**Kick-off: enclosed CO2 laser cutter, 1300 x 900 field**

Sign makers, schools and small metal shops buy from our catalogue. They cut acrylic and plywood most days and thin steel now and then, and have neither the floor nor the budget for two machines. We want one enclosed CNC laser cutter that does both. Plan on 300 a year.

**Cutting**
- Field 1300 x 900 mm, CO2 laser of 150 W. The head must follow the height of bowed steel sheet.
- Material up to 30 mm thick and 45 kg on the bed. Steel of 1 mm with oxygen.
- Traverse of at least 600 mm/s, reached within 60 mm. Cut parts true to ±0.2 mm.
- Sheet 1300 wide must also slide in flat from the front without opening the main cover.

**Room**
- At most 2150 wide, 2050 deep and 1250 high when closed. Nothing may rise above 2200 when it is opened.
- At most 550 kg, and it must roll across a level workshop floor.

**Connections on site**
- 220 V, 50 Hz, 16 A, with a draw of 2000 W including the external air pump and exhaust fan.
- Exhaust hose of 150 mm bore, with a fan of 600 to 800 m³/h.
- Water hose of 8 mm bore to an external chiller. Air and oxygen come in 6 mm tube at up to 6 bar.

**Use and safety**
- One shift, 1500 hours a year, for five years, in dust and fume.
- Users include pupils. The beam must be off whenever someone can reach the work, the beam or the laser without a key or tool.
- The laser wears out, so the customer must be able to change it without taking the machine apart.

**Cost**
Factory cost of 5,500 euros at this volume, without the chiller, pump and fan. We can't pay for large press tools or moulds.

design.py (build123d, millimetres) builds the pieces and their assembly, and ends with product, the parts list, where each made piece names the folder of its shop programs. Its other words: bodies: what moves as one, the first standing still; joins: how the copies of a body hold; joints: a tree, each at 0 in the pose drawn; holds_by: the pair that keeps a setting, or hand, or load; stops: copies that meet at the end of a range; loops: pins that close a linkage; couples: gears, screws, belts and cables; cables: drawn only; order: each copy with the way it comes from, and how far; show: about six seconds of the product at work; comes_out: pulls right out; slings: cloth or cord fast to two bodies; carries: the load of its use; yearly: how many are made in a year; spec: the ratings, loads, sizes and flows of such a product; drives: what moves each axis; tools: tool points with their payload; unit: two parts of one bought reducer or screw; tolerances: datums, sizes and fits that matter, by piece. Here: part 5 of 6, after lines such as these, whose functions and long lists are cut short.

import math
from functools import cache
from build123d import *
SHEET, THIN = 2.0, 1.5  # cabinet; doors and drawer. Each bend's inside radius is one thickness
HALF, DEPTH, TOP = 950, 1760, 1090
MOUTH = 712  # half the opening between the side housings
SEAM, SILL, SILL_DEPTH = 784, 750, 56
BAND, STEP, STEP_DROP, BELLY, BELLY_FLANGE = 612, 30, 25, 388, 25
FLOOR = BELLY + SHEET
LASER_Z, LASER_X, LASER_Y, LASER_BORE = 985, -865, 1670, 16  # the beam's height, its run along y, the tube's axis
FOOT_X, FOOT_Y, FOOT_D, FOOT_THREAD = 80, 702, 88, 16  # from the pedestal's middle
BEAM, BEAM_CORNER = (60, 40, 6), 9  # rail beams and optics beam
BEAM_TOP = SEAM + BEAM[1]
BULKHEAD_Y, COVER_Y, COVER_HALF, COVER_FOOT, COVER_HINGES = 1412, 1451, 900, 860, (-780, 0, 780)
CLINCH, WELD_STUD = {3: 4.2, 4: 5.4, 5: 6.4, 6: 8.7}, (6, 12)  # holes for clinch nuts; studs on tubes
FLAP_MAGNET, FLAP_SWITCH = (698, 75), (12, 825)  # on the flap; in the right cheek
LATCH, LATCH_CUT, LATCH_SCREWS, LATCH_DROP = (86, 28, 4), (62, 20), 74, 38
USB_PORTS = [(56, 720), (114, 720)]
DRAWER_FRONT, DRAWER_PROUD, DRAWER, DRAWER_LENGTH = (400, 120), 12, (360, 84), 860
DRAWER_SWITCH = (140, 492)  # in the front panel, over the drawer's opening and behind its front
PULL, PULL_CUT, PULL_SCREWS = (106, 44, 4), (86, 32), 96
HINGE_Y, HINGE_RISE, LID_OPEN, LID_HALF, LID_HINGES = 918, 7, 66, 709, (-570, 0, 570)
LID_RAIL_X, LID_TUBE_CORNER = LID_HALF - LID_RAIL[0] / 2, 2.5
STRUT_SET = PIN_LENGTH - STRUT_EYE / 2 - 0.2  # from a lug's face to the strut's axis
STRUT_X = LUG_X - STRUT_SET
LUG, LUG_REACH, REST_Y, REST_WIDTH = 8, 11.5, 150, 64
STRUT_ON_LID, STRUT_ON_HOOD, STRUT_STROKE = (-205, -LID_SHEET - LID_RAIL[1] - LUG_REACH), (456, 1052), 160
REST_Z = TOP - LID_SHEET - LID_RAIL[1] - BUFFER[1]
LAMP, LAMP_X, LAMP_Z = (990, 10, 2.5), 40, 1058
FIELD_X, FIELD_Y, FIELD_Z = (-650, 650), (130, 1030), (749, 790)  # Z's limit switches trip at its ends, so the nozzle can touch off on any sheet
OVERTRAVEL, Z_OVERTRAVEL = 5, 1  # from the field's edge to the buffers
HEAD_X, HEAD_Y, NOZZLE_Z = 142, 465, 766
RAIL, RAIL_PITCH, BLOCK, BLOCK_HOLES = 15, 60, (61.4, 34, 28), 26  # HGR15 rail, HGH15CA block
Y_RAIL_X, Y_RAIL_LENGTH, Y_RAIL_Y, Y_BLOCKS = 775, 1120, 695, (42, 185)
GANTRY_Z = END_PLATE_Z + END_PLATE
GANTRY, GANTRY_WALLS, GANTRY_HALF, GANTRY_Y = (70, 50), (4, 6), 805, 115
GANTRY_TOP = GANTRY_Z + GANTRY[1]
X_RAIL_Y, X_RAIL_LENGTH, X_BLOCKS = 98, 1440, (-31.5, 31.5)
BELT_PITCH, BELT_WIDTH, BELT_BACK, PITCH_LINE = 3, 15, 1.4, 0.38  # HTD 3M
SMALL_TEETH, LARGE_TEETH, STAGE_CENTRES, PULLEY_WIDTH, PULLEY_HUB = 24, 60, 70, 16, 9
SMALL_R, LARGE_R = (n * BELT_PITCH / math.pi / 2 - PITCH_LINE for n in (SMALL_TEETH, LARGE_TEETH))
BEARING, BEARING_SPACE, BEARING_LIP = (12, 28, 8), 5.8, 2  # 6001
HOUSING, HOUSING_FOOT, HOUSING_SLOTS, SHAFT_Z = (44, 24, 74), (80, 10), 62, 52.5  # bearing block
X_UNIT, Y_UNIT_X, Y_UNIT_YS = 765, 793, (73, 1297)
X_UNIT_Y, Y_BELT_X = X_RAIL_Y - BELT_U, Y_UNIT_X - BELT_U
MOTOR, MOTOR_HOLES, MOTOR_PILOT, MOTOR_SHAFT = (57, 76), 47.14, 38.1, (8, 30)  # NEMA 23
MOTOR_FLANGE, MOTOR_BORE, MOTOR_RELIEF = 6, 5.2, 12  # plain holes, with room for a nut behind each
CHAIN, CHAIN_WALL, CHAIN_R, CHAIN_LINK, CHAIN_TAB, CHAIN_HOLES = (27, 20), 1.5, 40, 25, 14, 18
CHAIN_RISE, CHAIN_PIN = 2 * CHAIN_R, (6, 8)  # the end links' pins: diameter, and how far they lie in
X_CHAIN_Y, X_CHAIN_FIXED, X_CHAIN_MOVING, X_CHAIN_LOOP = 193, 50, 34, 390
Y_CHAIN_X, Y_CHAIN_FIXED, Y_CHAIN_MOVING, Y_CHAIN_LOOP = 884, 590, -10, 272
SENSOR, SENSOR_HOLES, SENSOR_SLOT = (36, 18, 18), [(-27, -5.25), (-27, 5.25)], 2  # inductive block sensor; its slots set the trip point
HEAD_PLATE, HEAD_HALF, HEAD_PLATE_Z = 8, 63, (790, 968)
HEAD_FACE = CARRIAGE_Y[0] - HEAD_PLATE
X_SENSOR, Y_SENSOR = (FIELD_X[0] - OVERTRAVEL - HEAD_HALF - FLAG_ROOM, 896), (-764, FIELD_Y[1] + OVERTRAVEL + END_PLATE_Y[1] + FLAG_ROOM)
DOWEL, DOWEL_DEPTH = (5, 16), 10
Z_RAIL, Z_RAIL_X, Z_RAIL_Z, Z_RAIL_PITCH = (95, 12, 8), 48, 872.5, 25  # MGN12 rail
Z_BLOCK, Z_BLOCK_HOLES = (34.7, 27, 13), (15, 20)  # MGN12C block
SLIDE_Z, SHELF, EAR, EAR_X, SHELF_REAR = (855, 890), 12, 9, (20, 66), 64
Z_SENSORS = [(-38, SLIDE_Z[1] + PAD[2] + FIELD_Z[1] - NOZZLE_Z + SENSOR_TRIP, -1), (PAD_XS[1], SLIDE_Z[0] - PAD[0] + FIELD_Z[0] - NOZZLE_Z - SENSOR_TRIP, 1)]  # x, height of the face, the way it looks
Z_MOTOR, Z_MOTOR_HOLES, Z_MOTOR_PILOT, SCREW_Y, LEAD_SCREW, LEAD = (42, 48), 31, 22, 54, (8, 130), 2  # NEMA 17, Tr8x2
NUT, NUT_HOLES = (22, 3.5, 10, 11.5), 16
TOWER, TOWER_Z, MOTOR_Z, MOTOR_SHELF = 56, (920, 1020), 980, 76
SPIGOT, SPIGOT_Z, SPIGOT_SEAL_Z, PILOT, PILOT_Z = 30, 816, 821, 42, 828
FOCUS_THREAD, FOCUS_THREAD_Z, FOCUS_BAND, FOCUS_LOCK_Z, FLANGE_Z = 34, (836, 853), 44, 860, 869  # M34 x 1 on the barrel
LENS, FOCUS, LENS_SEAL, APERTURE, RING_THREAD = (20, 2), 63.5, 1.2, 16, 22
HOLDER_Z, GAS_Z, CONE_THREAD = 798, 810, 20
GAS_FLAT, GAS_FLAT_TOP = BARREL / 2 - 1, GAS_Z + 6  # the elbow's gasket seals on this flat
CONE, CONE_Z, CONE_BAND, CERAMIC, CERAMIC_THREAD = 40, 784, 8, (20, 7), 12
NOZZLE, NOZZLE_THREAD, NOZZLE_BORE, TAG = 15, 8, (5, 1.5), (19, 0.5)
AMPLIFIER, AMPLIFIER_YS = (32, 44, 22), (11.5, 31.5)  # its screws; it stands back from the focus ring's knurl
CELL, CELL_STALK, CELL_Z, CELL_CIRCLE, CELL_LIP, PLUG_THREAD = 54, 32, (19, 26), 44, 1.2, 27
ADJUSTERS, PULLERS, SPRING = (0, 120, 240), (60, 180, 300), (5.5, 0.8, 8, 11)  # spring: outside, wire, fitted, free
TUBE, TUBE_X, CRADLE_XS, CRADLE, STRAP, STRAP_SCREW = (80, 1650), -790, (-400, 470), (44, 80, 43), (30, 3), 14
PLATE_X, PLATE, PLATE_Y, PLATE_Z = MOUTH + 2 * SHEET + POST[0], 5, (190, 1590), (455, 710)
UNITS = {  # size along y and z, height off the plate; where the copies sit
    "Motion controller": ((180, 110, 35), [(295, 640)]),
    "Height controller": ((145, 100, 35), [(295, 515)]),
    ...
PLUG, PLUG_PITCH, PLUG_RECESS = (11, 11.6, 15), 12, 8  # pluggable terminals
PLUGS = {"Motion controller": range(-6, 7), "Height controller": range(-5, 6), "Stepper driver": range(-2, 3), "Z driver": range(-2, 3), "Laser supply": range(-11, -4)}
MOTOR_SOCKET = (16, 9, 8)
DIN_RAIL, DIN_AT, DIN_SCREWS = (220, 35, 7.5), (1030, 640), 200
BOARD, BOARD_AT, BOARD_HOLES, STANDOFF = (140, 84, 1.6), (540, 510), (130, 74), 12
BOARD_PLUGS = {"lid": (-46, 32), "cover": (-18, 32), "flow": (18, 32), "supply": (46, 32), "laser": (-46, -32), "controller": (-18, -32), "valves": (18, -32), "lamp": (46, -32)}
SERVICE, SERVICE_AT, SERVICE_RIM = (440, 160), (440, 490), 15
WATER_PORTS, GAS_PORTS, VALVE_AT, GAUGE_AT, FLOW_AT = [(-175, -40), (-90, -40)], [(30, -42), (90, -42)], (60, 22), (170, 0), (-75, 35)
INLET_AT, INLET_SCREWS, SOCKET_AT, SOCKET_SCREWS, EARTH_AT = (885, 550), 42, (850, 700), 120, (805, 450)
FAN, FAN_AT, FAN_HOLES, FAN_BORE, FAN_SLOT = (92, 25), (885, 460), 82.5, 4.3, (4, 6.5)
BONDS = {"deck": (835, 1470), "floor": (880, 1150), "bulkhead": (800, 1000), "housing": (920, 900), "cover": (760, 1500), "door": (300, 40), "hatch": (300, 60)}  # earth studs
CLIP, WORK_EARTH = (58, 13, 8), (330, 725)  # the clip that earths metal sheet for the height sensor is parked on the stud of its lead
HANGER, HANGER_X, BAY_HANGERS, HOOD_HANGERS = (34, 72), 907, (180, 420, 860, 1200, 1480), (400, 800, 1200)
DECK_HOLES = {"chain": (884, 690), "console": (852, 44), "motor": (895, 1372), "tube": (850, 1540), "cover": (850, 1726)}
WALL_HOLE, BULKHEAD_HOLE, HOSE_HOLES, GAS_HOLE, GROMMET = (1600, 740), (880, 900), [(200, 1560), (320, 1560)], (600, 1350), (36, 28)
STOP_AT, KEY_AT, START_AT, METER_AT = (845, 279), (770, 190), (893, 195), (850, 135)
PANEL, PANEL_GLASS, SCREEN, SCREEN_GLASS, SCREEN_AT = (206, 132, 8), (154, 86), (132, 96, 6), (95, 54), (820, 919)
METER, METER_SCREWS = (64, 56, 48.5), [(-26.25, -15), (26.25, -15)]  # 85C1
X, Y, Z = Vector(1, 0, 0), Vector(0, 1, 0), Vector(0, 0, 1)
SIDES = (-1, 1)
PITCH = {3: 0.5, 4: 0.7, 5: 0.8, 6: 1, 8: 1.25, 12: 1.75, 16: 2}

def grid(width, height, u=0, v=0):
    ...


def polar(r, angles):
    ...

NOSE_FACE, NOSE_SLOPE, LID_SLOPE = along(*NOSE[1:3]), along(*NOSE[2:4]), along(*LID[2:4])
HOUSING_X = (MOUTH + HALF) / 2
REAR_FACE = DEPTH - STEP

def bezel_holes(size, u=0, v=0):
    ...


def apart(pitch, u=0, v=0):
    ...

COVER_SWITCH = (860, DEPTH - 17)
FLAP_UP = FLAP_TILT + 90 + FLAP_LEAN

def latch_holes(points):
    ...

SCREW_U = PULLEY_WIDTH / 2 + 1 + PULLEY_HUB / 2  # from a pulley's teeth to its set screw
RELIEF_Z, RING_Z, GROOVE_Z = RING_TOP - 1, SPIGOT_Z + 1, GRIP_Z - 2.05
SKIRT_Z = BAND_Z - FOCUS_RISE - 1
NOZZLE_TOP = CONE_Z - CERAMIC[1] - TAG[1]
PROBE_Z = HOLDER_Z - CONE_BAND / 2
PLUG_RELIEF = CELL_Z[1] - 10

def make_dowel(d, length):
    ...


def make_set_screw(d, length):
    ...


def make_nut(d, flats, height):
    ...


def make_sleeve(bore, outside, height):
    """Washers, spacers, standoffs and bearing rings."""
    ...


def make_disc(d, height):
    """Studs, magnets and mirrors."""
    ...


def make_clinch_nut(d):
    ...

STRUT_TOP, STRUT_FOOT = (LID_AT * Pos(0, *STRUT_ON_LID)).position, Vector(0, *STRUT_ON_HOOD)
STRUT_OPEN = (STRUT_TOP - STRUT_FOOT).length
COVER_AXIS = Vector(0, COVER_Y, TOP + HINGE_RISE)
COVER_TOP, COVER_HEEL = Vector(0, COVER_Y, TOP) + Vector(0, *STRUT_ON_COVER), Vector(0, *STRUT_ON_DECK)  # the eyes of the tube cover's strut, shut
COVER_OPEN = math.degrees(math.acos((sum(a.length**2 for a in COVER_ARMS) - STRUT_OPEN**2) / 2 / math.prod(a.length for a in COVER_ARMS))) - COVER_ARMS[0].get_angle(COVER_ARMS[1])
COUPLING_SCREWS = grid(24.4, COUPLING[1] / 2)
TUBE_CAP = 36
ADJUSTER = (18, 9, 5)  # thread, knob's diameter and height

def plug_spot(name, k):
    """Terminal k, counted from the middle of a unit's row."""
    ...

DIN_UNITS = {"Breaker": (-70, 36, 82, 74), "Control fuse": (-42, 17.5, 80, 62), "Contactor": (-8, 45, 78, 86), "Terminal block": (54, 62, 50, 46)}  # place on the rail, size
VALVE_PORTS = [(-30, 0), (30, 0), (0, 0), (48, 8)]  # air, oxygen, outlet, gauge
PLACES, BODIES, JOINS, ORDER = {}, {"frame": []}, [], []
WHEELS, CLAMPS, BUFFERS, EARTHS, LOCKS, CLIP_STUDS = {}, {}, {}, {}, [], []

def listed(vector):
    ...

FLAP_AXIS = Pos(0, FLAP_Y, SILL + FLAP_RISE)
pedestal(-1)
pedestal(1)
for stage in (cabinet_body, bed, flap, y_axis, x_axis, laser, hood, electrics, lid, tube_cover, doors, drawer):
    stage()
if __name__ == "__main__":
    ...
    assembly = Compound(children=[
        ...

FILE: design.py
        *[at * make_set_screw(4, 5) for at in PLACES["Pulley set screw, thread lock"]],  # Pulley set screw, thread lock
        *[at * make_set_screw(4, 8) for at in PLACES["Holder set screw"]],  # Holder set screw
        *[at * make_set_screw(4, 6) for at in PLACES["Focus lock screw"]],  # Focus lock screw
        *[at * make_dowel(*DOWEL) for at in PLACES["Head dowel"]],  # Head dowel
        *[at * make_nut(16, 24, 8) for at in PLACES["Foot locknut"]],  # Foot locknut
        *[at * make_nut(16, 24, 8) for at in PLACES["Fitting nut"]],  # Fitting nut
        *[at * make_nut(4, 7, 3.2) for at in PLACES["Window nut"]],  # Window nut
        *[at * make_nut(4, 7, 2) for at in PLACES["Adjuster locknut"]],  # Adjuster locknut
        *[at * make_nut(6, 10, 5.2) for at in PLACES["Stud nut"]],  # Stud nut
        *[at * make_nut(4, 7, 3.2) for at in PLACES["Bonding nut"]],  # Bonding nut
        *[at * make_nut(5, 8, 6.2) for at in PLACES["Motor nut"]],  # Motor nut
        *[at * make_nut(8, 13, 4) for at in PLACES["Switch nut"]],  # Switch nut
        *[at * make_nut(6, 10, 5.2) for at in PLACES["Earth nut"]],  # Earth nut
        *[at * make_sleeve(5.3, 10, 1) for at in PLACES["Washer M5"]],  # Washer M5
        *[at * make_sleeve(6.4, 12, 1.6) for at in PLACES["Washer M6"]],  # Washer M6
        *[at * make_sleeve(8.4, 16, 1.6) for at in PLACES["Strut washer"]],  # Strut washer
        *[at * make_sleeve(3, 4.2, STANDOFF) for at in PLACES["Standoff"]],  # Standoff
        *[at * make_clinch_nut(3) for at in PLACES["Clinch nut M3"]],  # Clinch nut M3
        *[at * make_clinch_nut(4) for at in PLACES["Clinch nut M4"]],  # Clinch nut M4
        *[at * make_disc(4, 8) for at in PLACES["Bonding stud"]],  # Bonding stud
        *[at * make_clinch_nut(5) for at in PLACES["Clinch nut M5"]],  # Clinch nut M5
        *[at * make_clinch_nut(6) for at in PLACES["Clinch nut M6"]],  # Clinch nut M6
        *[at * make_disc(4, 10) for at in PLACES["Window stud"]],  # Window stud
        *[at * make_disc(4, 8) for at in PLACES["Door peg"]],  # Door peg
        *[at * make_disc(6, 16) for at in PLACES["Earth stud"]],  # Earth stud
    ])

DC01, S235, AL5052, AL6061, AL6063 = "steel DC01", "mild steel S235", "aluminium 5052-H32", "aluminium 6061-T6", "aluminium 6063-T6"
GREY, PALE, SOOT, SLATE = "#5c5c5a paint", "#b9bab8 paint", "#2a2b2e paint", "#3a3d4e paint"
BLACK, RED = "#1e1e22 anodised aluminium", "#c0242c anodised aluminium"
CASTER, HINGE, LONG_HINGE = "swivel caster 75, 150 kg", "die-cast butt hinge 50 x 56", "weld-on continuous hinge 1400 x 40 x 1, unequal leaves"
STRUT, COVER_STRUT = (f"gas strut {force} N, 405 long, stroke 160, damped both ways, with eyes" for force in (300, 250))
LOCK, SPLIT = "key-locking flush quarter-turn cam lock with detent, keyed alike", "two-piece rigid clamp coupling 12 to 16"
TOUCH, HMI = "7 inch touch panel 24 V 6 W, with brass inserts", "4.3 inch touch screen 24 V 3 W, with brass inserts"
STEPPER = "three-phase stepper motor NEMA 23, 57 x 76, shaft 8 x 30, 1.5 N m, 5.8 A"
Z_STEPPER = "two-phase stepper motor NEMA 17, 42 x 48, 0.45 N m, 1.7 A, with lead screw Tr8x2 and nut"
MOTION_UNIT, HEIGHT_UNIT = "laser motion controller, 3 axes, 24 V 12 W, with keyed plugs", "capacitive height controller 24 V 8 W, with keyed plugs"
DRIVER_UNIT, Z_DRIVER_UNIT = "three-phase stepper driver 36 V 8 A, with keyed plugs", "two-phase stepper driver 36 V 4.2 A, with keyed plugs"
HV_UNIT = "CO2 laser supply 230 V 900 W, 22 kV 30 mA, with fan and keyed plugs"
LASER = "sealed water-cooled CO2 laser tube 150 W, 80 x 1650"


def made(name, material, finish, **more):
    return {"folder": name.lower().replace(" ", "_"), "material": material, "finish": finish, **more}


def bought(name, finish, grams, material=None, **more):
    return {"bought": name, "finish": finish, "grams": grams, **({"material": material} if material else {}), **more}


def thread(male, d, pitch, z0, z1, x=0, y=0):
    return {"male": male, "d": d, "pitch": pitch, "from": [x, y, z0], "to": [x, y, z1]}


def tapped(d, points, z0, z1):
    return [thread(False, d, PITCH[d], z0, z1, x, y) for x, y in points]


def set_screw_threads(bore, hub):
    return [{"male": False, "d": 4, "pitch": 0.7, "from": listed(way * hub + Z * SCREW_U), "to": listed(way * bore / 2 + Z * SCREW_U)} for way in (X, Y)]


def turning(name, on, unit, key="at"):
    return {"name": name, "type": "hinge", "on": on, "moves": name, "at": WHEELS[unit][key], "axis": WHEELS[unit]["axis"]}


STRUTS = {"left": ("lid", STRUT_TOP, STRUT_FOOT, -STRUT_X), "right": ("lid", STRUT_TOP, STRUT_FOOT, STRUT_X), "cover": ("tube cover", COVER_TOP, COVER_HEEL, -LUG / 2 - STRUT_SET)}


def strut_joints(name):
    on, top, foot, x = STRUTS[name]
    at, squeezed = listed(top + X * x), STRUT_OPEN - (top - foot).length
    return [{"name": f"{name} strut swing", "type": "hinge", "on": on, "moves": f"{name} strut tube", "at": at, "axis": [1, 0, 0]},
            {"name": f"{name} strut stroke", "type": "slide", "on": f"{name} strut tube", "moves": f"{name} strut rod", "at": at, "axis": listed((top - foot).normalized()), "range": [-0.1 - squeezed, STRUT_STROKE - squeezed]}]


NOZZLE_AT = [HEAD_X, HEAD_Y, NOZZLE_Z]
X_RANGE, Y_RANGE, Z_RANGE = ([end + s * over - now for end, s in zip(field, SIDES)] for field, over, now in zip((FIELD_X, FIELD_Y, FIELD_Z), (OVERTRAVEL, OVERTRAVEL, Z_OVERTRAVEL), NOZZLE_AT))
STAGE_RATIO, PULLEY_R = LARGE_TEETH / SMALL_TEETH, SMALL_R + PITCH_LINE
BELT_RATIO = 360 / (SMALL_TEETH * BELT_PITCH)  # degrees of a pulley to a millimetre of its belt
BELT_PEAK = round(0.97 * 1500 * STAGE_RATIO / PULLEY_R)  # N, from the motor's holding torque of 1.5 N m; 0.6 of it is left at cutting speed


def cable(d, finish, *route):
    """From point to point with rounded corners; a fourth number is that corner's radius, and a name says which body carries what follows."""
    body, points = "frame", []
    for item in route:
        if isinstance(item, str):
            body = item
        else:
            points.append((body, Vector(*item[:3]), item[3] if len(item) > 3 else 3.5 * d))
    legs = [b[1] - a[1] for a, b in zip(points, points[1:])]
    through = [(points[0][0], points[0][1], legs[0])]
    for k, ((body, corner, r), before, after) in enumerate(zip(points[1:], legs, legs[1:])):
        room = min(before.length / (1 + (k > 0)), after.length / (1 + (k < len(legs) - 2)))
        reach = min(r * math.tan(math.radians(before.get_angle(after) / 2)), room)
        through += [(body, corner - before.normalized() * reach, before), (body, corner + after.normalized() * reach, after)]
    through.append((points[-1][0], points[-1][1], legs[-1]))
    through = [b for a, b in zip([None, *through], through) if not a or (b[1] - a[1]).length > 0.5]
    return {"d": d, "finish": finish, "through": [[body, listed(at), listed(way.normalized())] for body, at, way in through]}


def terminal(name, k, copy=0):
    (size, places), (u, v) = UNITS[name], plug_spot(name, k)
    return (PLATE_X + PLATE + size[2] - PLUG_RECESS + PLUG[2] * (name in PLUGS), places[copy][0] + u, places[copy][1] + v)


def pole(name, row, k=0):
    u, _, length, height = DIN_UNITS[name]
    return (PLATE_X + PLATE + height - 22, DIN_AT[0] + u + 7 * k, DIN_AT[1] + row * length * 0.375)


def plug(name):
    return (PLATE_X + STANDOFF + BOARD[2], BOARD_AT[0] + BOARD_PLUGS[name][0], BOARD_AT[1] + BOARD_PLUGS[name][1])


LOOM = [(x, z) for z in range(716, 776, 6) for x in range(896, 920, 5)]  # places in the loom along the top of the bay


def to_loom(start):
    """Out from a terminal and up into the next free place in the loom."""
    x, z = LOOM.pop(0)
    return [start, (x, *start[1:]), (x, start[1], max(z, start[2] + 45))]


def in_bay(d, finish, start, end):
    out = to_loom(start)
    x, _, z = out[-1]
    over = [out[-1], (x, end[1], z)] if abs(end[1] - start[1]) > 8 * d and z > end[2] + 7 * d else []
    return cable(d, finish, *out[:2], *over, (x, *end[1:]), end)


def up_through(start, hole, u, v, rise):
    """From a terminal along the loom and up through a grommet in the deck."""
    out, (x, y) = to_loom(start), DECK_HOLES[hole]
    z = min(out[-1][2], SEAM - 40)
    last_hanger = [(out[-1][0], BAY_HANGERS[0] - 40, z)] * (y < BAY_HANGERS[0])
    return [*out[:2], (*out[-1][:2], z), *last_hanger, (x + u, y + v, z), (x + u, y + v, SEAM + rise)]


def rearward_to(start, *end):
    """From a terminal along the loom to its rear end, and on from there."""
    out = to_loom(start)
    return [*out, (out[-1][0], 1640, out[-1][2]), *end]


def strap(a, b, *slack, body="frame"):
    return cable(3, EARTH, EARTHS[a], *slack, body, EARTHS[b])


def through_wall(u, v, end):
    """From the service plate's room into the bay, and along the loom to a terminal."""
    y, z, out = WALL_HOLE[0] + u, WALL_HOLE[1] + v, to_loom(end)
    return [(MOUTH - 60, y, z), (out[-1][0], y, z), *out[::-1]]


def on_gantry(x, y, z):
    return (x, HEAD_Y + y, z)


def on_head(x, y, z):
    return (HEAD_X + x, HEAD_Y + y, z)


def y_chain(u, w):
    """From the deck through the Y chain: u across it, w toward the middle of its loop."""
    x, low, r = Y_CHAIN_X + u, SEAM + CHAIN[1] / 2 + w, CHAIN_R - w
    return [(x, Y_CHAIN_FIXED + 30, low), (x, Y_CHAIN_LOOP - r, low, r), (x, Y_CHAIN_LOOP - r, low + 2 * r, r), "gantry", on_gantry(x, Y_CHAIN_MOVING + 35, low + 2 * r)]


def x_chain(side, u, w):
    """From the Y chain along the tray and through an X chain."""
    y, low, r, lane = X_CHAIN_Y + u, GANTRY_TOP + CHAIN[1] / 2 + w, CHAIN_R - w, X_CHAIN_Y - 27 + u
    loop = HEAD_X / 2 + side * (X_CHAIN_LOOP + r)
    turn = [on_gantry(20, lane, low), on_gantry(-15, y, low)] if side < 0 else [on_gantry(-10, lane - 5, low + 8), on_gantry(-10, y, low)]
    return [on_gantry(Y_CHAIN_X, lane, GANTRY_Z + 10), on_gantry(Y_CHAIN_X - 20, lane, low), *turn, on_gantry(loop, y, low) + (r,), on_gantry(loop, y, low + 2 * r) + (r,), "carriage", on_head(side * u, y, low + 2 * r)]


def to_gantry(start, u, w):
    return [*up_through(start, "chain", u, 2 * w, 36), *y_chain(u, w)]


def from_console(u, v, end):
    return up_through(end, "console", u, v, 60)[::-1]

def under(at, u=0):
    """Up into the contact block of a control on the right housing."""
    return [(at[0] + u, at[1], TOP - 70), (at[0] + u, at[1], TOP - 42)]


def behind(plane, at, depth=24):
    return [tuple(plane.from_local_coords((*at, -depth - w))) for w in (0, 35)]


def service(at, depth, u=0, v=0):
    return (SERVICE_AT[0] + at[0] + u, REAR_FACE - depth, SERVICE_AT[1] + at[1] + v)


def jumper(d, finish, a, b):
    y = min(a[1], b[1]) - 4.5 * d
    return cable(d, finish, a, (a[0], y, a[2]), (b[0], y, b[2]), b)


LEAD_BLACK, LEAD_GREY, LEAD_RED, EARTH, HOSE, GAS = "black rubber", "grey rubber", "red rubber", "#8cb420 plastic", "#dfe6e6 plastic", "#d0d8e0 plastic"
MOTION, HEIGHT, FILTER, HV = "Motion controller", "Height controller", "Mains filter", "Laser supply"
DRIVERS = [lambda k, unit=unit: terminal(unit[0], k, unit[1]) for unit in (("Stepper driver", 0), ("Stepper driver", 1), ("Z driver", 0))]  # Y, X, Z
INLET, STUD = (INLET_AT[0], REAR_FACE - 28, INLET_AT[1]), (EARTH_AT[0], REAR_FACE - 14, EARTH_AT[1] + 3)
TUBE_IN, TUBE_OUT = (TUBE_X + TUBE[1] - TUBE_CAP - 90, LASER_Y, LASER_Z - 60), (TUBE_X + 175, LASER_Y, LASER_Z + 60)
ANODE, CATHODE = (TUBE_X + TUBE[1] - TUBE_CAP / 2, LASER_Y - 17, LASER_Z), (TUBE_X + TUBE_CAP / 2, LASER_Y - 17, LASER_Z)
LANE_Z, ABOVE_Z = TOP - 58, GANTRY_TOP + CHAIN_RISE + 14  # under the housing's lip; over the head

# Rails and what hangs on them
#   220 V 16 A: inlet (its plug is the isolator) > two-pole breaker > filter > contactor > terminals > control supply, motor supply, laser supply, sockets (9 A in all).
#     Earth: inlet > stud > terminals > top-hat rail and plate; each three-core lead carries it on; straps bond hood, tube cover, right door and right hatch,
#     and a lead with a clip earths metal sheet, which the anodised blades don't.
#     Coil: 2 A fuse > stop > key > start with holding contact > contactor. The stop button cuts all three drives, the laser and the 24 V rail:
#     both gas valves fall shut and the controllers lose the job, so after Start the machine stands until it is homed.
#   36 V 9.7 A, motor supply: drivers of Y and X (5.8 A of their 8 in the winding, 2.5 A from the rail each) and Z (1.7 A of its 4.2).
#     Steppers hold by their current, and Z also by its self-locking screw: there are no brakes or encoders.
#   24 V 4.5 A, control supply: motion controller with touch panel (0.8 A), height controller with screen and amplifier (0.5 A),
#     interlock board (1.2 A: lamp, two gas valves, three relays), bay fan (0.1 A; it draws in through the louvres).
#   22 kV 30 mA, laser supply with its own fan: anode lead; the cathode returns through the milliammeter.
#   Inputs: Y and X home switches > motion controller; both Z limits and the gap amplifier > height controller; nozzle > tag > coaxial lead > amplifier;
#     flap, lid, tube cover, drawer and water flow switches in series > interlock board > the laser supply's protection loop and the controller.
#   Water: chiller > tube > flow switch > chiller. Gas: air or oxygen > valves > over the deck, outside the electrics bay > Y chain > right X chain > nozzle.
# A lead with several cores is one cable, and the clips on the hoses' ends and the tags on the studs are left out
CABLES = [
    cable(8, LEAD_BLACK, INLET, (INLET[0], 1650, INLET[2]), (912, 1590, 470), (912, pole("Breaker", -1)[1], 470), (912, *pole("Breaker", -1)[1:]), pole("Breaker", -1)),
    cable(4, EARTH, (INLET[0] - 10, *INLET[1:]), (INLET[0] - 10, 1675, INLET[2]), (STUD[0], 1675, 530), (*STUD[:2], 490), STUD),
    cable(4, EARTH, (STUD[0], STUD[1] - 2, EARTH_AT[1]), (STUD[0], 1660, EARTH_AT[1]), (890, 1600, EARTH_AT[1]), (890, pole("Terminal block", -1, 3)[1], EARTH_AT[1]), (890, *pole("Terminal block", -1, 3)[1:]), pole("Terminal block", -1, 3)),
    strap("deck", "bulkhead", (*BONDS["deck"], 850), (BONDS["bulkhead"][0], 1470, BONDS["bulkhead"][1])),
    strap("bulkhead", "cover", (780, 1450, BONDS["bulkhead"][1]), (740, 1470, 900), (BONDS["cover"][0], 1530, 900), "tube cover", (*BONDS["cover"], TOP - 50), body="tube cover"),
    strap("floor", "door", (*BONDS["floor"], 420), (910, 1290, 405), (915, 1300, EARTHS["door"][2]), (915, *EARTHS["door"][1:])),
    strap("housing", "hatch", (918, *EARTHS["housing"][1:]), (918, 940, 960), (918, 780, 960), (918, *EARTHS["hatch"][1:])),
    cable(3, EARTH, (MOUTH - 3, WORK_EARTH[0], WORK_EARTH[1] - 5), (MOUTH - 3, WORK_EARTH[0], 702), (MOUTH - 7, 760, 702), (MOUTH - 10, 760, 736), (MOUTH - 10, WORK_EARTH[0] + CLIP[0], WORK_EARTH[1] + CLIP[1] - 2)),
    in_bay(7, LEAD_BLACK, pole("Breaker", 1), terminal(FILTER, 1.5)),
    in_bay(7, LEAD_BLACK, terminal(FILTER, -1.5), pole("Contactor", 1, 2)),
    in_bay(3, LEAD_RED, pole("Contactor", 1, -2), pole("Control fuse", -1)),
    in_bay(7, LEAD_BLACK, pole("Contactor", -1, -2), pole("Terminal block", -1, -1)),
    in_bay(6, LEAD_BLACK, pole("Terminal block", 1, -1), terminal("Control supply", 4)),
    in_bay(6, LEAD_BLACK, pole("Terminal block", 1, -3), terminal("Motor supply", 7)),
    in_bay(6, LEAD_BLACK, pole("Terminal block", 1, 1), terminal(HV, -11)),
    cable(7, LEAD_BLACK, *rearward_to(pole("Terminal block", 1, 3), (SOCKET_AT[0] + 26, 1690, SOCKET_AT[1]), (SOCKET_AT[0] + 26, DEPTH - 26, SOCKET_AT[1]))),
    cable(4, LEAD_RED, *rearward_to(terminal("Control supply", -1), (925, 1660, 600), (925, 1660, FAN_AT[1] + 20), (925, REAR_FACE - SHEET - FAN[1], FAN_AT[1] + 25))),
    cable(3, LEAD_RED, *from_console(7, 6, pole("Control fuse", 1))[::-1], (859, 50, LANE_Z - 30), (STOP_AT[0] + 5, 100, TOP - 70), *under(STOP_AT, 5)),
    cable(3, LEAD_RED, *under(STOP_AT, -5)[::-1], *under(KEY_AT, -5)),
    cable(3, LEAD_RED, *under(KEY_AT, 5)[::-1], *under(START_AT, -5)),
    cable(5, LEAD_RED, *under(START_AT, 5)[::-1], (860, 42, LANE_Z - 40), *from_console(8, -2, pole("Contactor", 1, 0))),
    *[in_bay(5, LEAD_RED, terminal("Motor supply", -k - 4), DRIVERS[k](0)) for k in range(3)],
    *[in_bay(4, LEAD_RED, terminal("Control supply", -k - 2), end) for k, end in enumerate((terminal(MOTION, 6), terminal(HEIGHT, 5), plug("supply")))],
    *[in_bay(4, LEAD_GREY, start, DRIVERS[k](2)) for k, start in enumerate((terminal(MOTION, 5), terminal(MOTION, 4), terminal(HEIGHT, 4)))],  # step and direction
    in_bay(4, LEAD_GREY, terminal(MOTION, -3), terminal(HEIGHT, 2)),
    in_bay(4, LEAD_GREY, terminal(MOTION, 3), terminal(HV, -9)),
    in_bay(4, LEAD_GREY, terminal(MOTION, 2), plug("controller")),
    in_bay(3, LEAD_GREY, plug("laser"), terminal(HV, -7)),
    cable(7, LEAD_BLACK, *up_through(DRIVERS[0](-2), "motor", 3, -5, BEAM[1] + SHAFT_Z), (Y_UNIT_X - HOUSING[1] / 2 + MOTOR[1] + MOTOR_SOCKET[2], Y_UNIT_YS[1] + STAGE_CENTRES, BEAM_TOP + SHAFT_Z)),  # Y motor
    cable(6, LEAD_BLACK, *to_gantry(DRIVERS[1](-2), -5, -3), *[on_gantry(x, 75, GANTRY_Z + 14) for x in (Y_CHAIN_X - 5, X_UNIT + STAGE_CENTRES)],
          on_gantry(X_UNIT + STAGE_CENTRES, 25, GANTRY_TOP - 10), on_gantry(X_UNIT + STAGE_CENTRES, 25, GANTRY_TOP + SHAFT_Z),
          on_gantry(X_UNIT + STAGE_CENTRES, X_UNIT_Y + HOUSING[1] / 2 - MOTOR[1] - MOTOR_SOCKET[2], GANTRY_TOP + SHAFT_Z)),  # X motor
    cable(5, LEAD_BLACK, *to_gantry(DRIVERS[2](-2), -6, 3), *x_chain(-1, -5, -2.5), on_head(0, 120, MOTOR_Z + 43), on_head(0, SCREW_Y + Z_MOTOR[0] / 2 + MOTOR_SOCKET[2], MOTOR_Z + 43)),  # Z motor
    cable(3, LEAD_GREY, *up_through(terminal(MOTION, 1), "motor", 0, 7, 48), (MOUTH + 10, 1395, BEAM_TOP + 8), (MOUTH - 40, 1395, SEAM + 3), (40 - MOUTH, 1395, SEAM + 3),
          (Y_SENSOR[0] + 25, 1380, BEAM_TOP + 9), (Y_SENSOR[0], 1345, BEAM_TOP + 9), (Y_SENSOR[0], Y_SENSOR[1] + SENSOR[0], BEAM_TOP + 9)),  # Y home
    cable(3, LEAD_GREY, *to_gantry(terminal(MOTION, 0), -1, 4), on_gantry(Y_CHAIN_X, GANTRY_Y, 899), on_gantry(-GANTRY_HALF - 15, GANTRY_Y, 899), on_gantry(-GANTRY_HALF - 15, 71, 899),
          on_gantry(X_SENSOR[0] - SENSOR[0], 71, 899)),  # X home, through the beam
    cable(3, LEAD_GREY, *to_gantry(terminal(HEIGHT, 0), 2.5, 4), *x_chain(-1, 1, 4), on_head(Z_SENSORS[0][0], 110, ABOVE_Z), on_head(Z_SENSORS[0][0], 57, ABOVE_Z), on_head(Z_SENSORS[0][0], 57, Z_SENSORS[0][1] + SENSOR[0])),
    cable(3, LEAD_GREY, *to_gantry(terminal(HEIGHT, -1), 6.5, 4), *x_chain(-1, 6, 4), on_head(HEAD_HALF + 8, 110, ABOVE_Z), on_head(HEAD_HALF + 8, 60, ABOVE_Z), on_head(HEAD_HALF + 8, 60, 804), on_head(Z_SENSORS[1][0] + 9, 60, 804)),
    cable(4, LEAD_BLACK, *to_gantry(terminal(HEIGHT, -2), 7, -2.5), *x_chain(-1, 2, -2.5), on_head(52, 110, ABOVE_Z), on_head(58, 30, ABOVE_Z), on_head(62, 20, 950), "slide", on_head(40, 18, 915), on_head(40, 18, SLIDE_Z[1])),  # gap amplifier
    cable(3, LEAD_BLACK, "slide", on_head(40, 18, SLIDE_Z[1] - AMPLIFIER[1]), on_head(40, 18, 828), on_head(51, 0, 812), on_head(51, 0, PROBE_Z), on_head(CONE / 2 + 20, 0, PROBE_Z)),
    cable(1.5, LEAD_BLACK, "slide", on_head(CONE / 2 + 6, 0, PROBE_Z - 3), on_head(CONE / 2 + 6, 0, NOZZLE_TOP + TAG[1] / 2), on_head(TAG[0], 0, NOZZLE_TOP + TAG[1] / 2)),
    cable(6, LEAD_RED, (*DECK_HOLES["tube"], 677), (*DECK_HOLES["tube"], 900), (ANODE[0], 1590, LASER_Z), ANODE),
    cable(3, LEAD_BLACK, CATHODE, (CATHODE[0], 1500, LASER_Z), (CATHODE[0], 1440, BEAM_TOP + 4), (800, 1440, BEAM_TOP + 4), (BULKHEAD_HOLE[0], 1450, BULKHEAD_HOLE[1]), (BULKHEAD_HOLE[0], 1380, BULKHEAD_HOLE[1]),
          (915, 1330, LANE_Z), (915, 160, LANE_Z), (METER_AT[0] + 8, METER_AT[1], LANE_Z), (METER_AT[0] + 8, METER_AT[1], TOP - 28)),
    cable(3, LEAD_BLACK, (METER_AT[0] - 8, METER_AT[1], TOP - 28), (METER_AT[0] - 8, METER_AT[1], LANE_Z), (853, 53, LANE_Z - 30), *from_console(1, 9, terminal(HV, -5))),
    cable(5, LEAD_GREY, *behind(NOSE_SLOPE, (HOUSING_X + 20, 0)), *from_console(0, 1, terminal(MOTION, -4))),
    cable(4, LEAD_GREY, *behind(NOSE_FACE, (SCREEN_AT[0] + 30, 0)), *from_console(1, -8, terminal(HEIGHT, -4))),
    *[cable(4, LEAD_GREY, (HALF - 42, y, z), (880, y, z), (880, terminal(MOTION, -5 - k)[1], terminal(MOTION, 0)[2]), terminal(MOTION, -5 - k)) for k, (y, z) in enumerate(USB_PORTS)],
    cable(4, LEAD_GREY, (LID_RAIL_X, REST_Y + 14, REST_Z - 18), (LID_RAIL_X, REST_Y + 14, LANE_Z - 4), (800, 100, LANE_Z - 12), (846, 50, LANE_Z - 50), *from_console(-6, 6, plug("lid"))),
    cable(4, LEAD_GREY, (MOUTH + 18, *FLAP_SWITCH), (MOUTH + 30, *FLAP_SWITCH), (MOUTH + 30, 20, 960), (MOUTH + 30, 90, LANE_Z - 4), (MOUTH + 30, REST_Y + 18, LANE_Z - 4),
          (LID_RAIL_X, REST_Y + 18, LANE_Z - 4), (LID_RAIL_X, REST_Y + 18, REST_Z - 18)),  # two cores: the flap's switch, in series with the lid's
    cable(4, LEAD_GREY, (LAMP_X + LAMP[0] / 2, HINGE_Y, LAMP_Z), (MOUTH - 60, HINGE_Y, LAMP_Z), (MOUTH - 25, HINGE_Y, LANE_Z), (905, HINGE_Y, LANE_Z), (905, 110, LANE_Z), (845, 42, LANE_Z - 60), *from_console(-7, -2, plug("lamp"))),
    cable(4, LEAD_GREY, *rearward_to(plug("cover"), (*DECK_HOLES["cover"], SEAM - 26), (*DECK_HOLES["cover"], SEAM + 16), (*COVER_SWITCH, COVER_FOOT - 36), (*COVER_SWITCH, COVER_FOOT - 18))),
    cable(4, LEAD_GREY, service(FLOW_AT, 14, v=16), service(FLOW_AT, 14, v=100), *through_wall(7, 5, plug("flow"))),
    cable(4, LEAD_GREY, service(VALVE_AT, 14, 30, 41), service(VALVE_AT, 14, 30, 100), *through_wall(7, -3, plug("valves"))),
    cable(4, LEAD_GREY, (DRAWER_SWITCH[0], STEP + 18, DRAWER_SWITCH[1]), (DRAWER_SWITCH[0], STEP + 38, DRAWER_SWITCH[1]), (415, STEP + 38, DRAWER_SWITCH[1]), (415, STEP + 38, FLOOR + 4),
          (415, REAR_FACE - 14, FLOOR + 4), service(FLOW_AT, 14, 50), service(FLOW_AT, 14, 30)),  # two cores: the drawer's switch, in series with the water flow's
    cable(12, HOSE, service(WATER_PORTS[0], 32), service(WATER_PORTS[0], 100), (*HOSE_HOLES[0], 540), (*HOSE_HOLES[0], 865), (620, HOSE_HOLES[0][1], 865), (*TUBE_IN[:2], 865), TUBE_IN),
    cable(11, HOSE, TUBE_OUT, (*TUBE_OUT[:2], TOP - 9), (TUBE_OUT[0], HOSE_HOLES[1][1], TOP - 9), (TUBE_OUT[0], HOSE_HOLES[1][1], 900), (*HOSE_HOLES[1], 900), (*HOSE_HOLES[1], 620), service(FLOW_AT, 130, 15), service(FLOW_AT, 46, 15)),
    jumper(11, HOSE, service(FLOW_AT, 46, -15), service(WATER_PORTS[1], 32)),
    *[jumper(6, GAS, service(port, 32), service(VALVE_AT, 38, *valve)) for port, valve in zip(GAS_PORTS, VALVE_PORTS)],
    jumper(6, GAS, service(VALVE_AT, 38, *VALVE_PORTS[3]), service(GAUGE_AT, 24)),
    cable(6, GAS, service(VALVE_AT, 38), service(VALVE_AT, 135), (*GAS_HOLE, 660), (*GAS_HOLE, BEAM_TOP + 4), (835, GAS_HOLE[1], BEAM_TOP + 4), (835, 1270, SEAM + 3.5), (835, 860, SEAM + 3.5),
          (Y_CHAIN_X + 1.5, 750, SEAM + 46), (Y_CHAIN_X + 1.5, DECK_HOLES["chain"][1] - 5, SEAM + 46), *y_chain(1.5, -2.5), *x_chain(1, 5, 0), on_head(0, 140, ABOVE_Z + 8), on_head(-52, 90, ABOVE_Z + 8), on_head(-52, 30, ABOVE_Z + 8), on_head(-62, 22, 940),
          "slide", on_head(-GAS_FLAT - 10, 0, 870), on_head(-GAS_FLAT - 10, 0, GAS_Z + 18)),
]

product = {
    "name": "CNC CO2 laser cutting machine 1300 x 900",
    "yearly": 300,
    "pieces": {
        "Floor": made("Floor", DC01, GREY),
        "Front panel": made("Front panel", DC01, GREY),
        "Rear panel": made("Rear panel", DC01, GREY),
        "Left side panel": made("Left side panel", DC01, GREY),
        "Right side panel": made("Right side panel", DC01, GREY),
        "Left bay wall": made("Left bay wall", DC01, GREY),
        "Right bay wall": made("Right bay wall", DC01, GREY),
        "Rear deck": made("Rear deck", DC01, SOOT),
        "Hopper front": made("Hopper front", DC01, SLATE),
        "Hopper right": made("Hopper right", DC01, SLATE),
        "Hopper rear": made("Hopper rear", DC01, SLATE),
        "Hopper left": made("Hopper left", DC01, SLATE),
        "Post": made("Post", S235, GREY),
        "Strut block": made("Strut block", S235, GREY),
        "Bed beam": made("Bed beam", S235, GREY),
        "Left rail beam": made("Left rail beam", S235, GREY),
        "Right rail beam": made("Right rail beam", S235, GREY),
        "Optics beam": made("Optics beam", S235, GREY),
        "Riser": made("Riser", S235, GREY),
        "Duct neck": made("Duct neck", S235, GREY),
        "Duct pipe": made("Duct pipe", S235, GREY),
        "Pedestal base": made("Pedestal base", S235, GREY),
        "Runner": made("Runner", DC01, GREY),
        "Long door frame": made("Long door frame", DC01, GREY),
        "Short door frame": made("Short door frame", DC01, GREY),
        "Pedestal outer wall": made("Pedestal outer wall", DC01, GREY),
        "Pedestal inner wall": made("Pedestal inner wall", DC01, GREY),
        "Pedestal end": made("Pedestal end", DC01, GREY),
        "Left housing": made("Left housing", DC01, GREY),
        "Right housing": made("Right housing", DC01, GREY),
        "Left nose": made("Left nose", DC01, GREY),
        "Right nose": made("Right nose", DC01, GREY),
        "Cheek": made("Cheek", DC01, GREY),
        "Top panel": made("Top panel", DC01, GREY),
        "Hood rear": made("Hood rear", DC01, GREY),
        "Lid rest": made("Lid rest", DC01, GREY),
        "Tube cover": made("Tube cover", DC01, GREY),
        "Cover rib": made("Cover rib", S235, GREY),
        "Flap": made("Flap", DC01, PALE),
        "Drawer tray": made("Drawer tray", DC01, GREY),
        "Drawer front": made("Drawer front", DC01, GREY),
        "Lid skin": made("Lid skin", DC01, GREY),
        "Lid channel": made("Lid channel", DC01, GREY),
        "Retainer": made("Retainer", DC01, GREY),
        "Slope retainer": made("Slope retainer", DC01, GREY),
        "Service plate": made("Service plate", DC01, GREY),
        "Bulkhead": made("Bulkhead", DC01, SOOT),
        "Blade carrier": made("Blade carrier", DC01, SOOT),
        "Lid side rail": made("Lid side rail", S235, GREY),
        "Lid slope rail": made("Lid slope rail", S235, GREY),
        "Lid cross bar": made("Lid cross bar", S235, GREY),
        "Lid centre bar": made("Lid centre bar", S235, GREY),
        "Strut lug": made("Strut lug", S235, GREY),
        "Port cover": made("Port cover", DC01, PALE),
        "Side door": made("Side door", DC01, PALE),
        "Pedestal door": made("Pedestal door", DC01, PALE),
        "Left hatch": made("Left hatch", DC01, PALE),
        "Right hatch": made("Right hatch", DC01, PALE),
        "Notice plate": made("Notice plate", AL5052, "aluminium"),
        "Pane": made("Pane", "acrylic", "clear"),
        "Slope pane": made("Slope pane", "acrylic", "clear"),
        "Blade": made("Blade", AL6063, BLACK),
        "Gantry beam": made("Gantry beam", AL6063, BLACK),
        "Bearing block": made("Bearing block", AL6061, BLACK),
        "Bearing cap": made("Bearing cap", AL6061, BLACK),
        "Motor plate": made("Motor plate", AL6061, BLACK),
        "Belt clamp": made("Belt clamp", AL6061, BLACK),
        "End plate": made("End plate", AL6061, BLACK),
        "Mirror block": made("Mirror block", AL6061, BLACK),
        "Carriage plate": made("Carriage plate", AL6061, "aluminium"),
        "Head plate": made("Head plate", AL6061, "aluminium"),
        "Chain tray": made("Chain tray", AL5052, BLACK),
        "Chain bracket": made("Chain bracket", AL5052, BLACK),
        "Idler shaft": made("Idler shaft", "steel C45", "blackened steel"),
        "X shaft": made("X shaft", "steel C45", "blackened steel"),
        "Y shaft": made("Y shaft", "steel C45", "blackened steel"),
        "Cross shaft": made("Cross shaft", "steel C45", "zinc steel"),
        "Head block": made("Head block", AL6061, RED),
        "Slide": made("Slide", AL6061, RED),
        "Lens barrel": made("Lens barrel", AL6061, RED, threads=[thread(False, RING_THREAD, 1, 0, RELIEF_Z - 3 - SPIGOT_Z), thread(True, FOCUS_THREAD, 1, *(z - SPIGOT_Z for z in FOCUS_THREAD_Z))]),
        "Lens ring": made("Lens ring", AL6061, BLACK, threads=[thread(True, RING_THREAD, 1, 0, RELIEF_Z - RING_Z)]),
        "Focus ring": made("Focus ring", AL6061, RED, threads=[thread(False, FOCUS_THREAD, 1, 0, SKIRT_Z - PILOT_Z)]),
        "Nozzle holder": made("Nozzle holder", AL6061, RED, threads=[thread(False, CONE_THREAD, 1, 0, 8)]),
        "Nozzle cone": made("Nozzle cone", AL6061, "aluminium", threads=[thread(True, CONE_THREAD, 1, HOLDER_Z + 2 - CONE_Z, HOLDER_Z + 7 - CONE_Z)]),
        "Nozzle": made("Nozzle", "copper", "copper", threads=[thread(True, NOZZLE_THREAD, 0.75, NOZZLE_TOP + 1.5 - NOZZLE_Z, NOZZLE_TOP + 6.5 - NOZZLE_Z)]),
        "Mirror cell": made("Mirror cell", AL6061, RED, threads=[thread(False, PLUG_THREAD, 1, PLUG_RELIEF + 3, CELL_Z[1]), *tapped(4, polar(CELL_CIRCLE / 2, ADJUSTERS), *CELL_Z)]),
        "Mirror plug": made("Mirror plug", AL6061, BLACK, threads=[thread(True, PLUG_THREAD, 1, PLUG_RELIEF + 2, CELL_Z[1])]),
        "Spacer ring": made("Spacer ring", AL6061, "aluminium"),
        "Mirror spring": made("Mirror spring", "stainless steel 304", "stainless steel"),
        "Optics stand": made("Optics stand", S235, SOOT),
        "Stand top": made("Stand top", S235, SOOT),
        "Cradle": made("Cradle", "acetal (POM)", "black plastic"),
        "Tube strap": made("Tube strap", "rubber EPDM", "black rubber"),
        "Sensor flag": made("Sensor flag", DC01, "zinc steel"),
        "Sensor pad": made("Sensor pad", S235, "zinc steel"),
        "Electrics plate": made("Electrics plate", AL5052, "aluminium"),
        "Interlock board": made("Interlock board", "FR4", "green plastic"),
        "Foot": bought("levelling foot M16 x 120, base 88", "chrome", 520, "steel", threads=[thread(True, FOOT_THREAD, 2, 44, 150)]),
        "Foot nut": bought("DIN 929 weld nut M16", "steel", 28, "mild steel S235", threads=[thread(False, FOOT_THREAD, 2, 0, 13)]),
        "Caster fork": bought(CASTER, "zinc steel", 380, "steel"),
        "Caster wheel": bought(CASTER, "#e8e0c8 plastic", 110, "PA6"),
        "Fixed leaf": bought(HINGE, "black paint", 45, "zinc"),
        "Moving leaf": bought(HINGE, "black paint", 40, "zinc"),
        "Sill leaf": bought(LONG_HINGE, GREY, 240, "mild steel S235"),
        "Flap leaf": bought(LONG_HINGE, GREY, 340, "mild steel S235"),
        "Knob": bought("knob 20 with M4 x 6 stud", "black plastic", 5, "PA6", threads=[thread(True, 4, 0.7, 0, -6)]),
        "Earth clip": bought("crocodile earth clip 60 long, 25 A", "zinc steel", 18, "steel"),
        "Strut tube": bought(STRUT, "black paint", 170, "steel"),
        "Strut rod": bought(STRUT, "chrome", 90, "steel"),
        "Cover strut tube": bought(COVER_STRUT, "black paint", 170, "steel"),
        "Cover strut rod": bought(COVER_STRUT, "chrome", 90, "steel"),
        "Strut pin, thread lock": bought("ISO 7379 shoulder screw 8 x 12, M6", "zinc steel", 12, "steel", threads=[thread(True, 6, 1, 0, -11)]),
        "Weld stud": bought("weld stud ISO 13918 PT M6 x 12", "steel", 3, "mild steel S235", threads=[thread(True, 6, 1, 1.5, WELD_STUD[1])]),
        "Cable hanger": bought("self-adhesive cable hanger 34 x 72", "white plastic", 5, "PA6"),
        "Fan": bought("fan 92 x 92 x 25, 24 V 2 W, 80 m3/h", "black plastic", 95, "PBT-GF30"),
        "Anode cap": bought("silicone high-voltage cap for a tube end of 34, 40 kV", "red rubber", 35, "silicone"),
        "Nozzle tag": bought("solder tag M8", "brass", 0.7, "brass C260"),
        "Buffer": bought("rubber buffer 16 x 10 with M4 stud", "black rubber", 5, "rubber NR", threads=[thread(True, 4, 0.7, 0, -6)]),
        "Grommet": bought("rubber grommet 36 x 28", "black rubber", 4, "rubber EPDM"),
        "Lock handle": bought(LOCK, "black paint", 42, "zinc"),
        "Lock body": bought(LOCK, "black paint", 120, "zinc", threads=tapped(3, latch_holes([(0, 0)]), 0, LATCH[2] - 0.3)),
        "Pull": bought("die-cast recessed pull 106 x 44", "#e6e6e0 paint", 110, "zinc", threads=tapped(3, apart(PULL_SCREWS), 0, PULL[2] - 0.3)),
        "Lamp": bought("self-adhesive LED strip 24 V 10 W", "#f4f0d8 plastic", 25),
        "Reed switch": bought("magnetic reed switch M8, 24 V 0.5 A", "white plastic", 5, threads=[thread(True, 8, 1, 0, -18)]),
        "Touch panel": bought(TOUCH, "#d8d8dc plastic", 520, "ABS", threads=tapped(3, bezel_holes(PANEL), 0, 5)),
        "Touch glass": bought(TOUCH, "#9698b4 plastic", 50),
        "Height screen": bought(HMI, "black plastic", 230, "ABS", threads=tapped(3, bezel_holes(SCREEN), 0, 5)),
        "Screen glass": bought(HMI, "#64b4dc plastic", 20),
        "Stop button": bought("emergency stop button 22 mm, 2 NC, 230 V 10 A", "#d02020 plastic", 50, "PA6", threads=[thread(True, 22, 1, 0, -14)]),
        "Key switch": bought("key switch 22 mm, 230 V 10 A", "chrome", 50, "PA6", threads=[thread(True, 22, 1, 0, -14)]),
        "Start button": bought("start push button 22 mm, 230 V 10 A", "chrome", 50, "PA6", threads=[thread(True, 22, 1, 0, -14)]),
        "USB socket": bought("USB panel socket 22 mm", "brass", 50, "PA6", threads=[thread(True, 22, 1, 0, -14)]),
        "Panel nut": bought("panel nut M22 x 1", "black plastic", 3, threads=[thread(False, 22, 1, 0, 5)]),
        "Milliammeter": bought("panel milliammeter 85C1, 0 to 50 mA", "#303030 plastic", 60, threads=tapped(3, METER_SCREWS, 0, 6)),
        "Y rail": bought("profile rail HGR15 x 1120", "steel", 1620, "steel"),
        "X rail": bought("profile rail HGR15 x 1440", "steel", 2090, "steel"),
        "Rail block": bought("profile rail block HGH15CA with wipers", "steel", 180, "steel", threads=tapped(4, grid(BLOCK_HOLES, BLOCK_HOLES), BLOCK[2], BLOCK[2] - 5)),
        "Z rail": bought("profile rail MGN12 x 95", "steel", 62, "steel"),
        "Z block": bought("profile rail block MGN12C with wipers", "steel", 34, "steel", threads=tapped(3, grid(*Z_BLOCK_HOLES), Z_BLOCK[2], Z_BLOCK[2] - 3.5)),
        "Belt pulley": bought("toothed pulley HTD 3M, 24 teeth, bore 12", "aluminium", 20, "aluminium 6061-T6", threads=set_screw_threads(BEARING[0], 11)),
        "Motor pulley": bought("toothed pulley HTD 3M, 24 teeth, bore 8", "aluminium", 25, "aluminium 6061-T6", threads=set_screw_threads(MOTOR_SHAFT[0], 11)),
        "Large pulley": bought("toothed pulley HTD 3M, 60 teeth, bore 12", "aluminium", 130, "aluminium 6061-T6", threads=set_screw_threads(BEARING[0], 15)),
        "X belt": bought("toothed belt HTD 3M, 3 mm pitch, 15 wide, steel cord, open, 3132 long", "black rubber", 110, "TPU"),
        "Y belt": bought("toothed belt HTD 3M, 3 mm pitch, 15 wide, steel cord, open, 2520 long", "black rubber", 90, "TPU"),
        "Reduction belt": bought("toothed belt HTD 270-3M, 3 mm pitch, 15 wide", "black rubber", 10, "rubber CR"),
        "Motor": bought(STEPPER, "black paint", 1060),
        "Motor shaft": bought(STEPPER, "steel", 36, "steel"),
        "Z motor": bought(Z_STEPPER, "black paint", 340, threads=tapped(3, grid(Z_MOTOR_HOLES, Z_MOTOR_HOLES), 0, -MOTOR_FLANGE)),
        "Lead screw": bought(Z_STEPPER, "steel", 66, "steel"),
        "Lead nut": bought(Z_STEPPER, "brass", 13, "phosphor bronze", threads=tapped(3, [(s * NUT_HOLES / 2, 0) for s in SIDES], 0, NUT[1])),
        "Coupling cap": bought(SPLIT, "aluminium", 28, "aluminium 6061-T6"),
        "Coupling": bought(SPLIT, "aluminium", 31, "aluminium 6061-T6", threads=[{"male": False, "d": 4, "pitch": 0.7, "from": [x, 0.75, z], "to": [x, 9, z]} for x, z in COUPLING_SCREWS]),
        "Left X chain": bought("drag chain 17 x 24, radius 40", "black plastic", 210, "PA6"),
        "Right X chain": bought("drag chain 17 x 24, radius 40", "black plastic", 210, "PA6"),
        "Y chain": bought("drag chain 17 x 24, radius 40", "black plastic", 160, "PA6"),
        "Chain end": bought("mounting link for drag chain 17 x 24, with strain relief", "black plastic", 2, "PA6"),
        "Limit sensor": bought("inductive limit switch PS-05N, sensing at its front, 24 V", "#3c8cd2 plastic", 30),
        "Home sensor": bought("inductive home switch PL-05N, sensing on its top, 24 V", "#3c8cd2 plastic", 30),
        "Laser tube": bought(LASER, "clear", 3200, "glass"),
        "Tube end": bought(LASER, "stainless steel", 120),
        "Mirror": bought("molybdenum mirror 25 x 3", "chrome", 15),
        "Lens": bought("zinc selenide lens 20, focal length 63.5", "#e0b030 plastic", 3),
        "Adjuster": bought("knurled brass adjusting screw M4 x 18", "brass", 4, "brass C360", threads=[thread(True, 4, 0.7, 1, ADJUSTER[0])]),
        "Ceramic ring": bought("ceramic nozzle insulator M12 to M8", "white plastic", 9, "ceramic", threads=[thread(True, CERAMIC_THREAD, 1.75, CERAMIC[1], CERAMIC[1] + 8), thread(False, NOZZLE_THREAD, 0.75, 0, 6.5)]),
        "Gas elbow": bought("swivel push-fit elbow M5 for 6 mm tube, oil free", "chrome", 9, "brass C360", threads=[thread(True, 5, 0.8, 0, -5)]),
        "Probe socket": bought("coaxial socket SMA with M4 stud and a lug on its centre pin", "brass", 5, "brass C360", threads=[thread(True, 4, 0.7, 0, -5)]),
        "Gap amplifier": bought("capacitive height sensor amplifier 24 V", "aluminium", 55),
        "Motion controller": bought(MOTION_UNIT, "#b8bcc0 paint", 650),
        "Motion controller plugs": bought(MOTION_UNIT, "#40a050 plastic", 20, "PA6"),
        "Height controller": bought(HEIGHT_UNIT, "#303438 paint", 450),
        "Height controller plugs": bought(HEIGHT_UNIT, "#40a050 plastic", 20, "PA6"),
        "Stepper driver": bought(DRIVER_UNIT, "black paint", 280),
        "Stepper driver plugs": bought(DRIVER_UNIT, "#40a050 plastic", 20, "PA6"),
        "Z driver": bought(Z_DRIVER_UNIT, "black paint", 230),
        "Z driver plugs": bought(Z_DRIVER_UNIT, "#40a050 plastic", 20, "PA6"),
        "Motor supply": bought("switching supply 230 V to 36 V 9.7 A, 350 W", "aluminium", 850),
        "Control supply": bought("switching supply 230 V to 24 V 4.5 A, 100 W", "aluminium", 340),
        "Mains filter": bought("mains filter 250 V 16 A", "zinc steel", 190),
        "Laser supply": bought(HV_UNIT, "#3060a8 paint", 3400),
        "Laser supply plugs": bought(HV_UNIT, "#40a050 plastic", 20, "PA6"),
        "DIN rail": bought("top-hat rail 35 x 7.5 x 220", "zinc steel", 75, "steel"),
        "Breaker": bought("two-pole circuit breaker 230 V 16 A with rail clip", "#d8d8d0 plastic", 220),
        "Control fuse": bought("fuse holder with rail clip and fuse 230 V 2 A", "#d8d8d0 plastic", 60),
        "Contactor": bought("contactor 25 A, coil 230 V, with holding contact and rail clip", "#d8d8d0 plastic", 360),
        "Terminal block": bought("terminal block L, N and PE, 230 V 24 A, with rail clip", "#d8d8d0 plastic", 90),
        "Mains inlet": bought("mains inlet IEC 60320 C20, 250 V 16 A", "black plastic", 25),
        "Sockets": bought("double socket IEC 60320 C19, 250 V 16 A, for fan and air pump", "white plastic", 140),
        "Water fitting": bought("bulkhead hose nipple M16 x 1.5 for 8 mm hose", "brass", 45, "brass C360", threads=[thread(True, 16, 1.5, 0, -14)]),
        "Gas fitting": bought("bulkhead push-fit M16 x 1.5 for 6 mm tube, oil free", "brass", 50, "brass C360", threads=[thread(True, 16, 1.5, 0, -14)]),
        "Gas gauge": bought("panel pressure gauge 10 bar, oil free", "brass", 90, "brass C360", threads=[thread(True, 16, 1.5, 0, -14)]),
        "Valve block": bought("two normally closed solenoid valves 24 V 5 W with check valves on a manifold, 8 bar, oil free", "brass", 420, threads=tapped(4, [(s * 45, 0) for s in SIDES], 0, 10)),
        "Flow switch": bought("water flow switch 24 V 0.5 A, 2 l/min", "black plastic", 60, threads=tapped(4, [(s * 20, 0) for s in SIDES], 0, 10)),
        "Bearing inner ring": {"bought": "BEARING 6001"},
        "Bearing outer ring": {"bought": "BEARING 6001"},
        "Lens seal": {"bought": "ORING 17.5x1.5"},
        "Holder seal": {"bought": "ORING 27.5x1.5"},
        "Magnet": {"bought": "MAGNET 20x3"},
        "Flap magnet": {"bought": "MAGNET 20x15"},
        "Cabinet bolt": {"bought": "ISO4762 M6x12"},
        "Block screw": {"bought": "ISO4762 M6x20"},
        "Stand screw": {"bought": "ISO4762 M6x16"},
        "Height screw": {"bought": "ISO4762 M6x12"},
        "Motor screw": {"bought": "ISO4762 M5x20"},
        "Tower screw": {"bought": "ISO4762 M5x16"},
        "Head screw": {"bought": "ISO4762 M6x20"},
        "Z stop screw, thread lock": {"bought": "ISO4762 M6x8"},
        "Strap screw": {"bought": "ISO4762 M5x16"},
        "Cradle screw": {"bought": "ISO4762 M4x16"},
        "Flag screw, thread lock": {"bought": "ISO4762 M3x8"},
        "Rail screw": {"bought": "ISO4762 M4x16"},
        "Cap screw": {"bought": "ISO4762 M4x12"},
        "Carriage screw": {"bought": "ISO4762 M4x12"},
        "Clamp screw": {"bought": "ISO4762 M4x12"},
        "Coupling screw, thread lock": {"bought": "ISO4762 M4x12"},
        "Stand top screw": {"bought": "ISO4762 M4x10"},
        "Screw M4x8": {"bought": "ISO4762 M4x8"},
        "Tray screw, thread lock": {"bought": "ISO4762 M4x8"},
        "Z rail screw": {"bought": "ISO4762 M3x10"},
        "Ear screw": {"bought": "ISO4762 M3x12"},
        "Z motor screw": {"bought": "ISO4762 M3x12"},
        "Barrel screw": {"bought": "ISO4762 M3x16"},
        "Nut screw": {"bought": "ISO4762 M3x16"},
        "Sensor screw": {"bought": "ISO4762 M3x20"},
        "Amplifier screw": {"bought": "ISO4762 M3x25"},
        "Spring screw, thread lock": {"bought": "ISO4762 M3x25"},
        "Panel screw": {"bought": "ISO7380 M4x6"},
        "Unit screw, thread lock": {"bought": "ISO7380 M4x8"},
        "Fan screw": {"bought": "TAPPING 5.5x13"},
        "Inlet screw": {"bought": "ISO7380 M3x8"},
        "Socket screw": {"bought": "ISO7380 M4x12"},
        "Chain screw, thread lock": {"bought": "ISO7380 M3x6"},
        "Screw M3x6": {"bought": "ISO7380 M3x6"},
        "Screw M3x5": {"bought": "ISO7380 M3x5"},
        "Hinge screw": {"bought": "ISO10642 M5x10"},
        "Flap screw": {"bought": "ISO10642 M3x6"},
        "Pulley set screw, thread lock": {"bought": "ISO4026 M4x5"},
        "Holder set screw": {"bought": "ISO4026 M4x8"},
        "Focus lock screw": {"bought": "ISO4026 M4x6"},
        "Head dowel": {"bought": "ISO2338 5x16"},
        "Foot locknut": {"bought": "ISO4035 M16"},
        "Fitting nut": {"bought": "ISO4035 M16x1.5"},
        "Window nut": {"bought": "ISO4032 M4"},
        "Adjuster locknut": {"bought": "ISO4035 M4"},
        "Stud nut": {"bought": "ISO4032 M6"},
        "Bonding nut": {"bought": "ISO4032 M4"},
        "Motor nut": {"bought": "ISO7040 M5"},
        "Switch nut": {"bought": "ISO4035 M8x1"},
        "Earth nut": {"bought": "ISO4032 M6"},
        "Washer M5": {"bought": "ISO7089 M5"},
        "Washer M6": {"bought": "ISO7089 M6"},
        "Strut washer": {"bought": "ISO7089 M8"},
        "Standoff": {"bought": "STANDOFF M3x12"},
        "Clinch nut M3": {"bought": "CLINCH M3"},
        "Clinch nut M4": {"bought": "CLINCH M4"},
        "Bonding stud": {"bought": "STUD M4x8"},
        "Clinch nut M5": {"bought": "CLINCH M5"},
        "Clinch nut M6": {"bought": "CLINCH M6"},
        "Window stud": {"bought": "STUD M4x10"},
        "Door peg": {"bought": "STUD M4x8"},
        "Earth stud": {"bought": "STUD M6x16"},
    },
    "bodies": BODIES,
    "joins": JOINS,

    "joints": [
        {"name": "y", "type": "slide", "on": "frame", "moves": "gantry", "at": [Y_RAIL_X, HEAD_Y + GANTRY_Y, BEAM_TOP + RAIL], "axis": [0, 1, 0], "range": Y_RANGE},
        {"name": "x", "type": "slide", "on": "gantry", "moves": "carriage", "at": [HEAD_X, HEAD_Y + X_RAIL_Y, GANTRY_TOP + RAIL], "axis": [1, 0, 0], "range": X_RANGE},
        {"name": "z", "type": "slide", "on": "carriage", "moves": "slide", "at": [HEAD_X + Z_RAIL_X, HEAD_Y + HEAD_FACE - Z_RAIL[2], Z_RAIL_Z], "axis": [0, 0, 1], "range": Z_RANGE},
        turning("y shaft", "frame", "y shaft"), turning("y rotor", "frame", "y shaft", "rotor at"),
        turning("y left idler", "frame", "y left idler"), turning("y right idler", "frame", "y right idler"),
        turning("x shaft", "gantry", "x shaft"), turning("x rotor", "gantry", "x shaft", "rotor at"), turning("x idler", "gantry", "x idler"),
        {"name": "z screw", "type": "hinge", "on": "carriage", "moves": "z screw", "at": [HEAD_X, HEAD_Y + SCREW_Y, MOTOR_Z], "axis": [0, 0, 1]},
        # The struts hold by their gas, not by friction: they carry the lid above 29 degrees, and below that a hand lowers it against their damping
        {"name": "lid", "type": "hinge", "on": "frame", "moves": "lid", "at": [0, HINGE_Y, TOP + HINGE_RISE], "axis": [1, 0, 0], "range": [0, LID_OPEN], "holds_by": ["Strut tube-1", "Strut rod-1"]},
        # Its strut takes 28 of the tube cover's 35 N m when shut, and carries it above 67 degrees, by its gas like the lid's
        {"name": "tube cover", "type": "hinge", "on": "frame", "moves": "tube cover", "at": listed(COVER_AXIS), "axis": [1, 0, 0], "range": [0, COVER_OPEN], "holds_by": ["Cover strut tube-1", "Cover strut rod-1"]},
        *[joint for name in STRUTS for joint in strut_joints(name)],
        {"name": "flap", "type": "hinge", "on": "frame", "moves": "flap", "at": listed(FLAP_AXIS.position), "axis": [1, 0, 0], "range": [0, FLAP_UP], "holds_by": "hand"},
        {"name": "drawer", "type": "slide", "on": "frame", "moves": "drawer", "at": [0, STEP, FLOOR + SHEET], "axis": [0, -1, 0], "range": [0, DRAWER_LENGTH], "comes_out": True},
        *LOCKS,
    ],
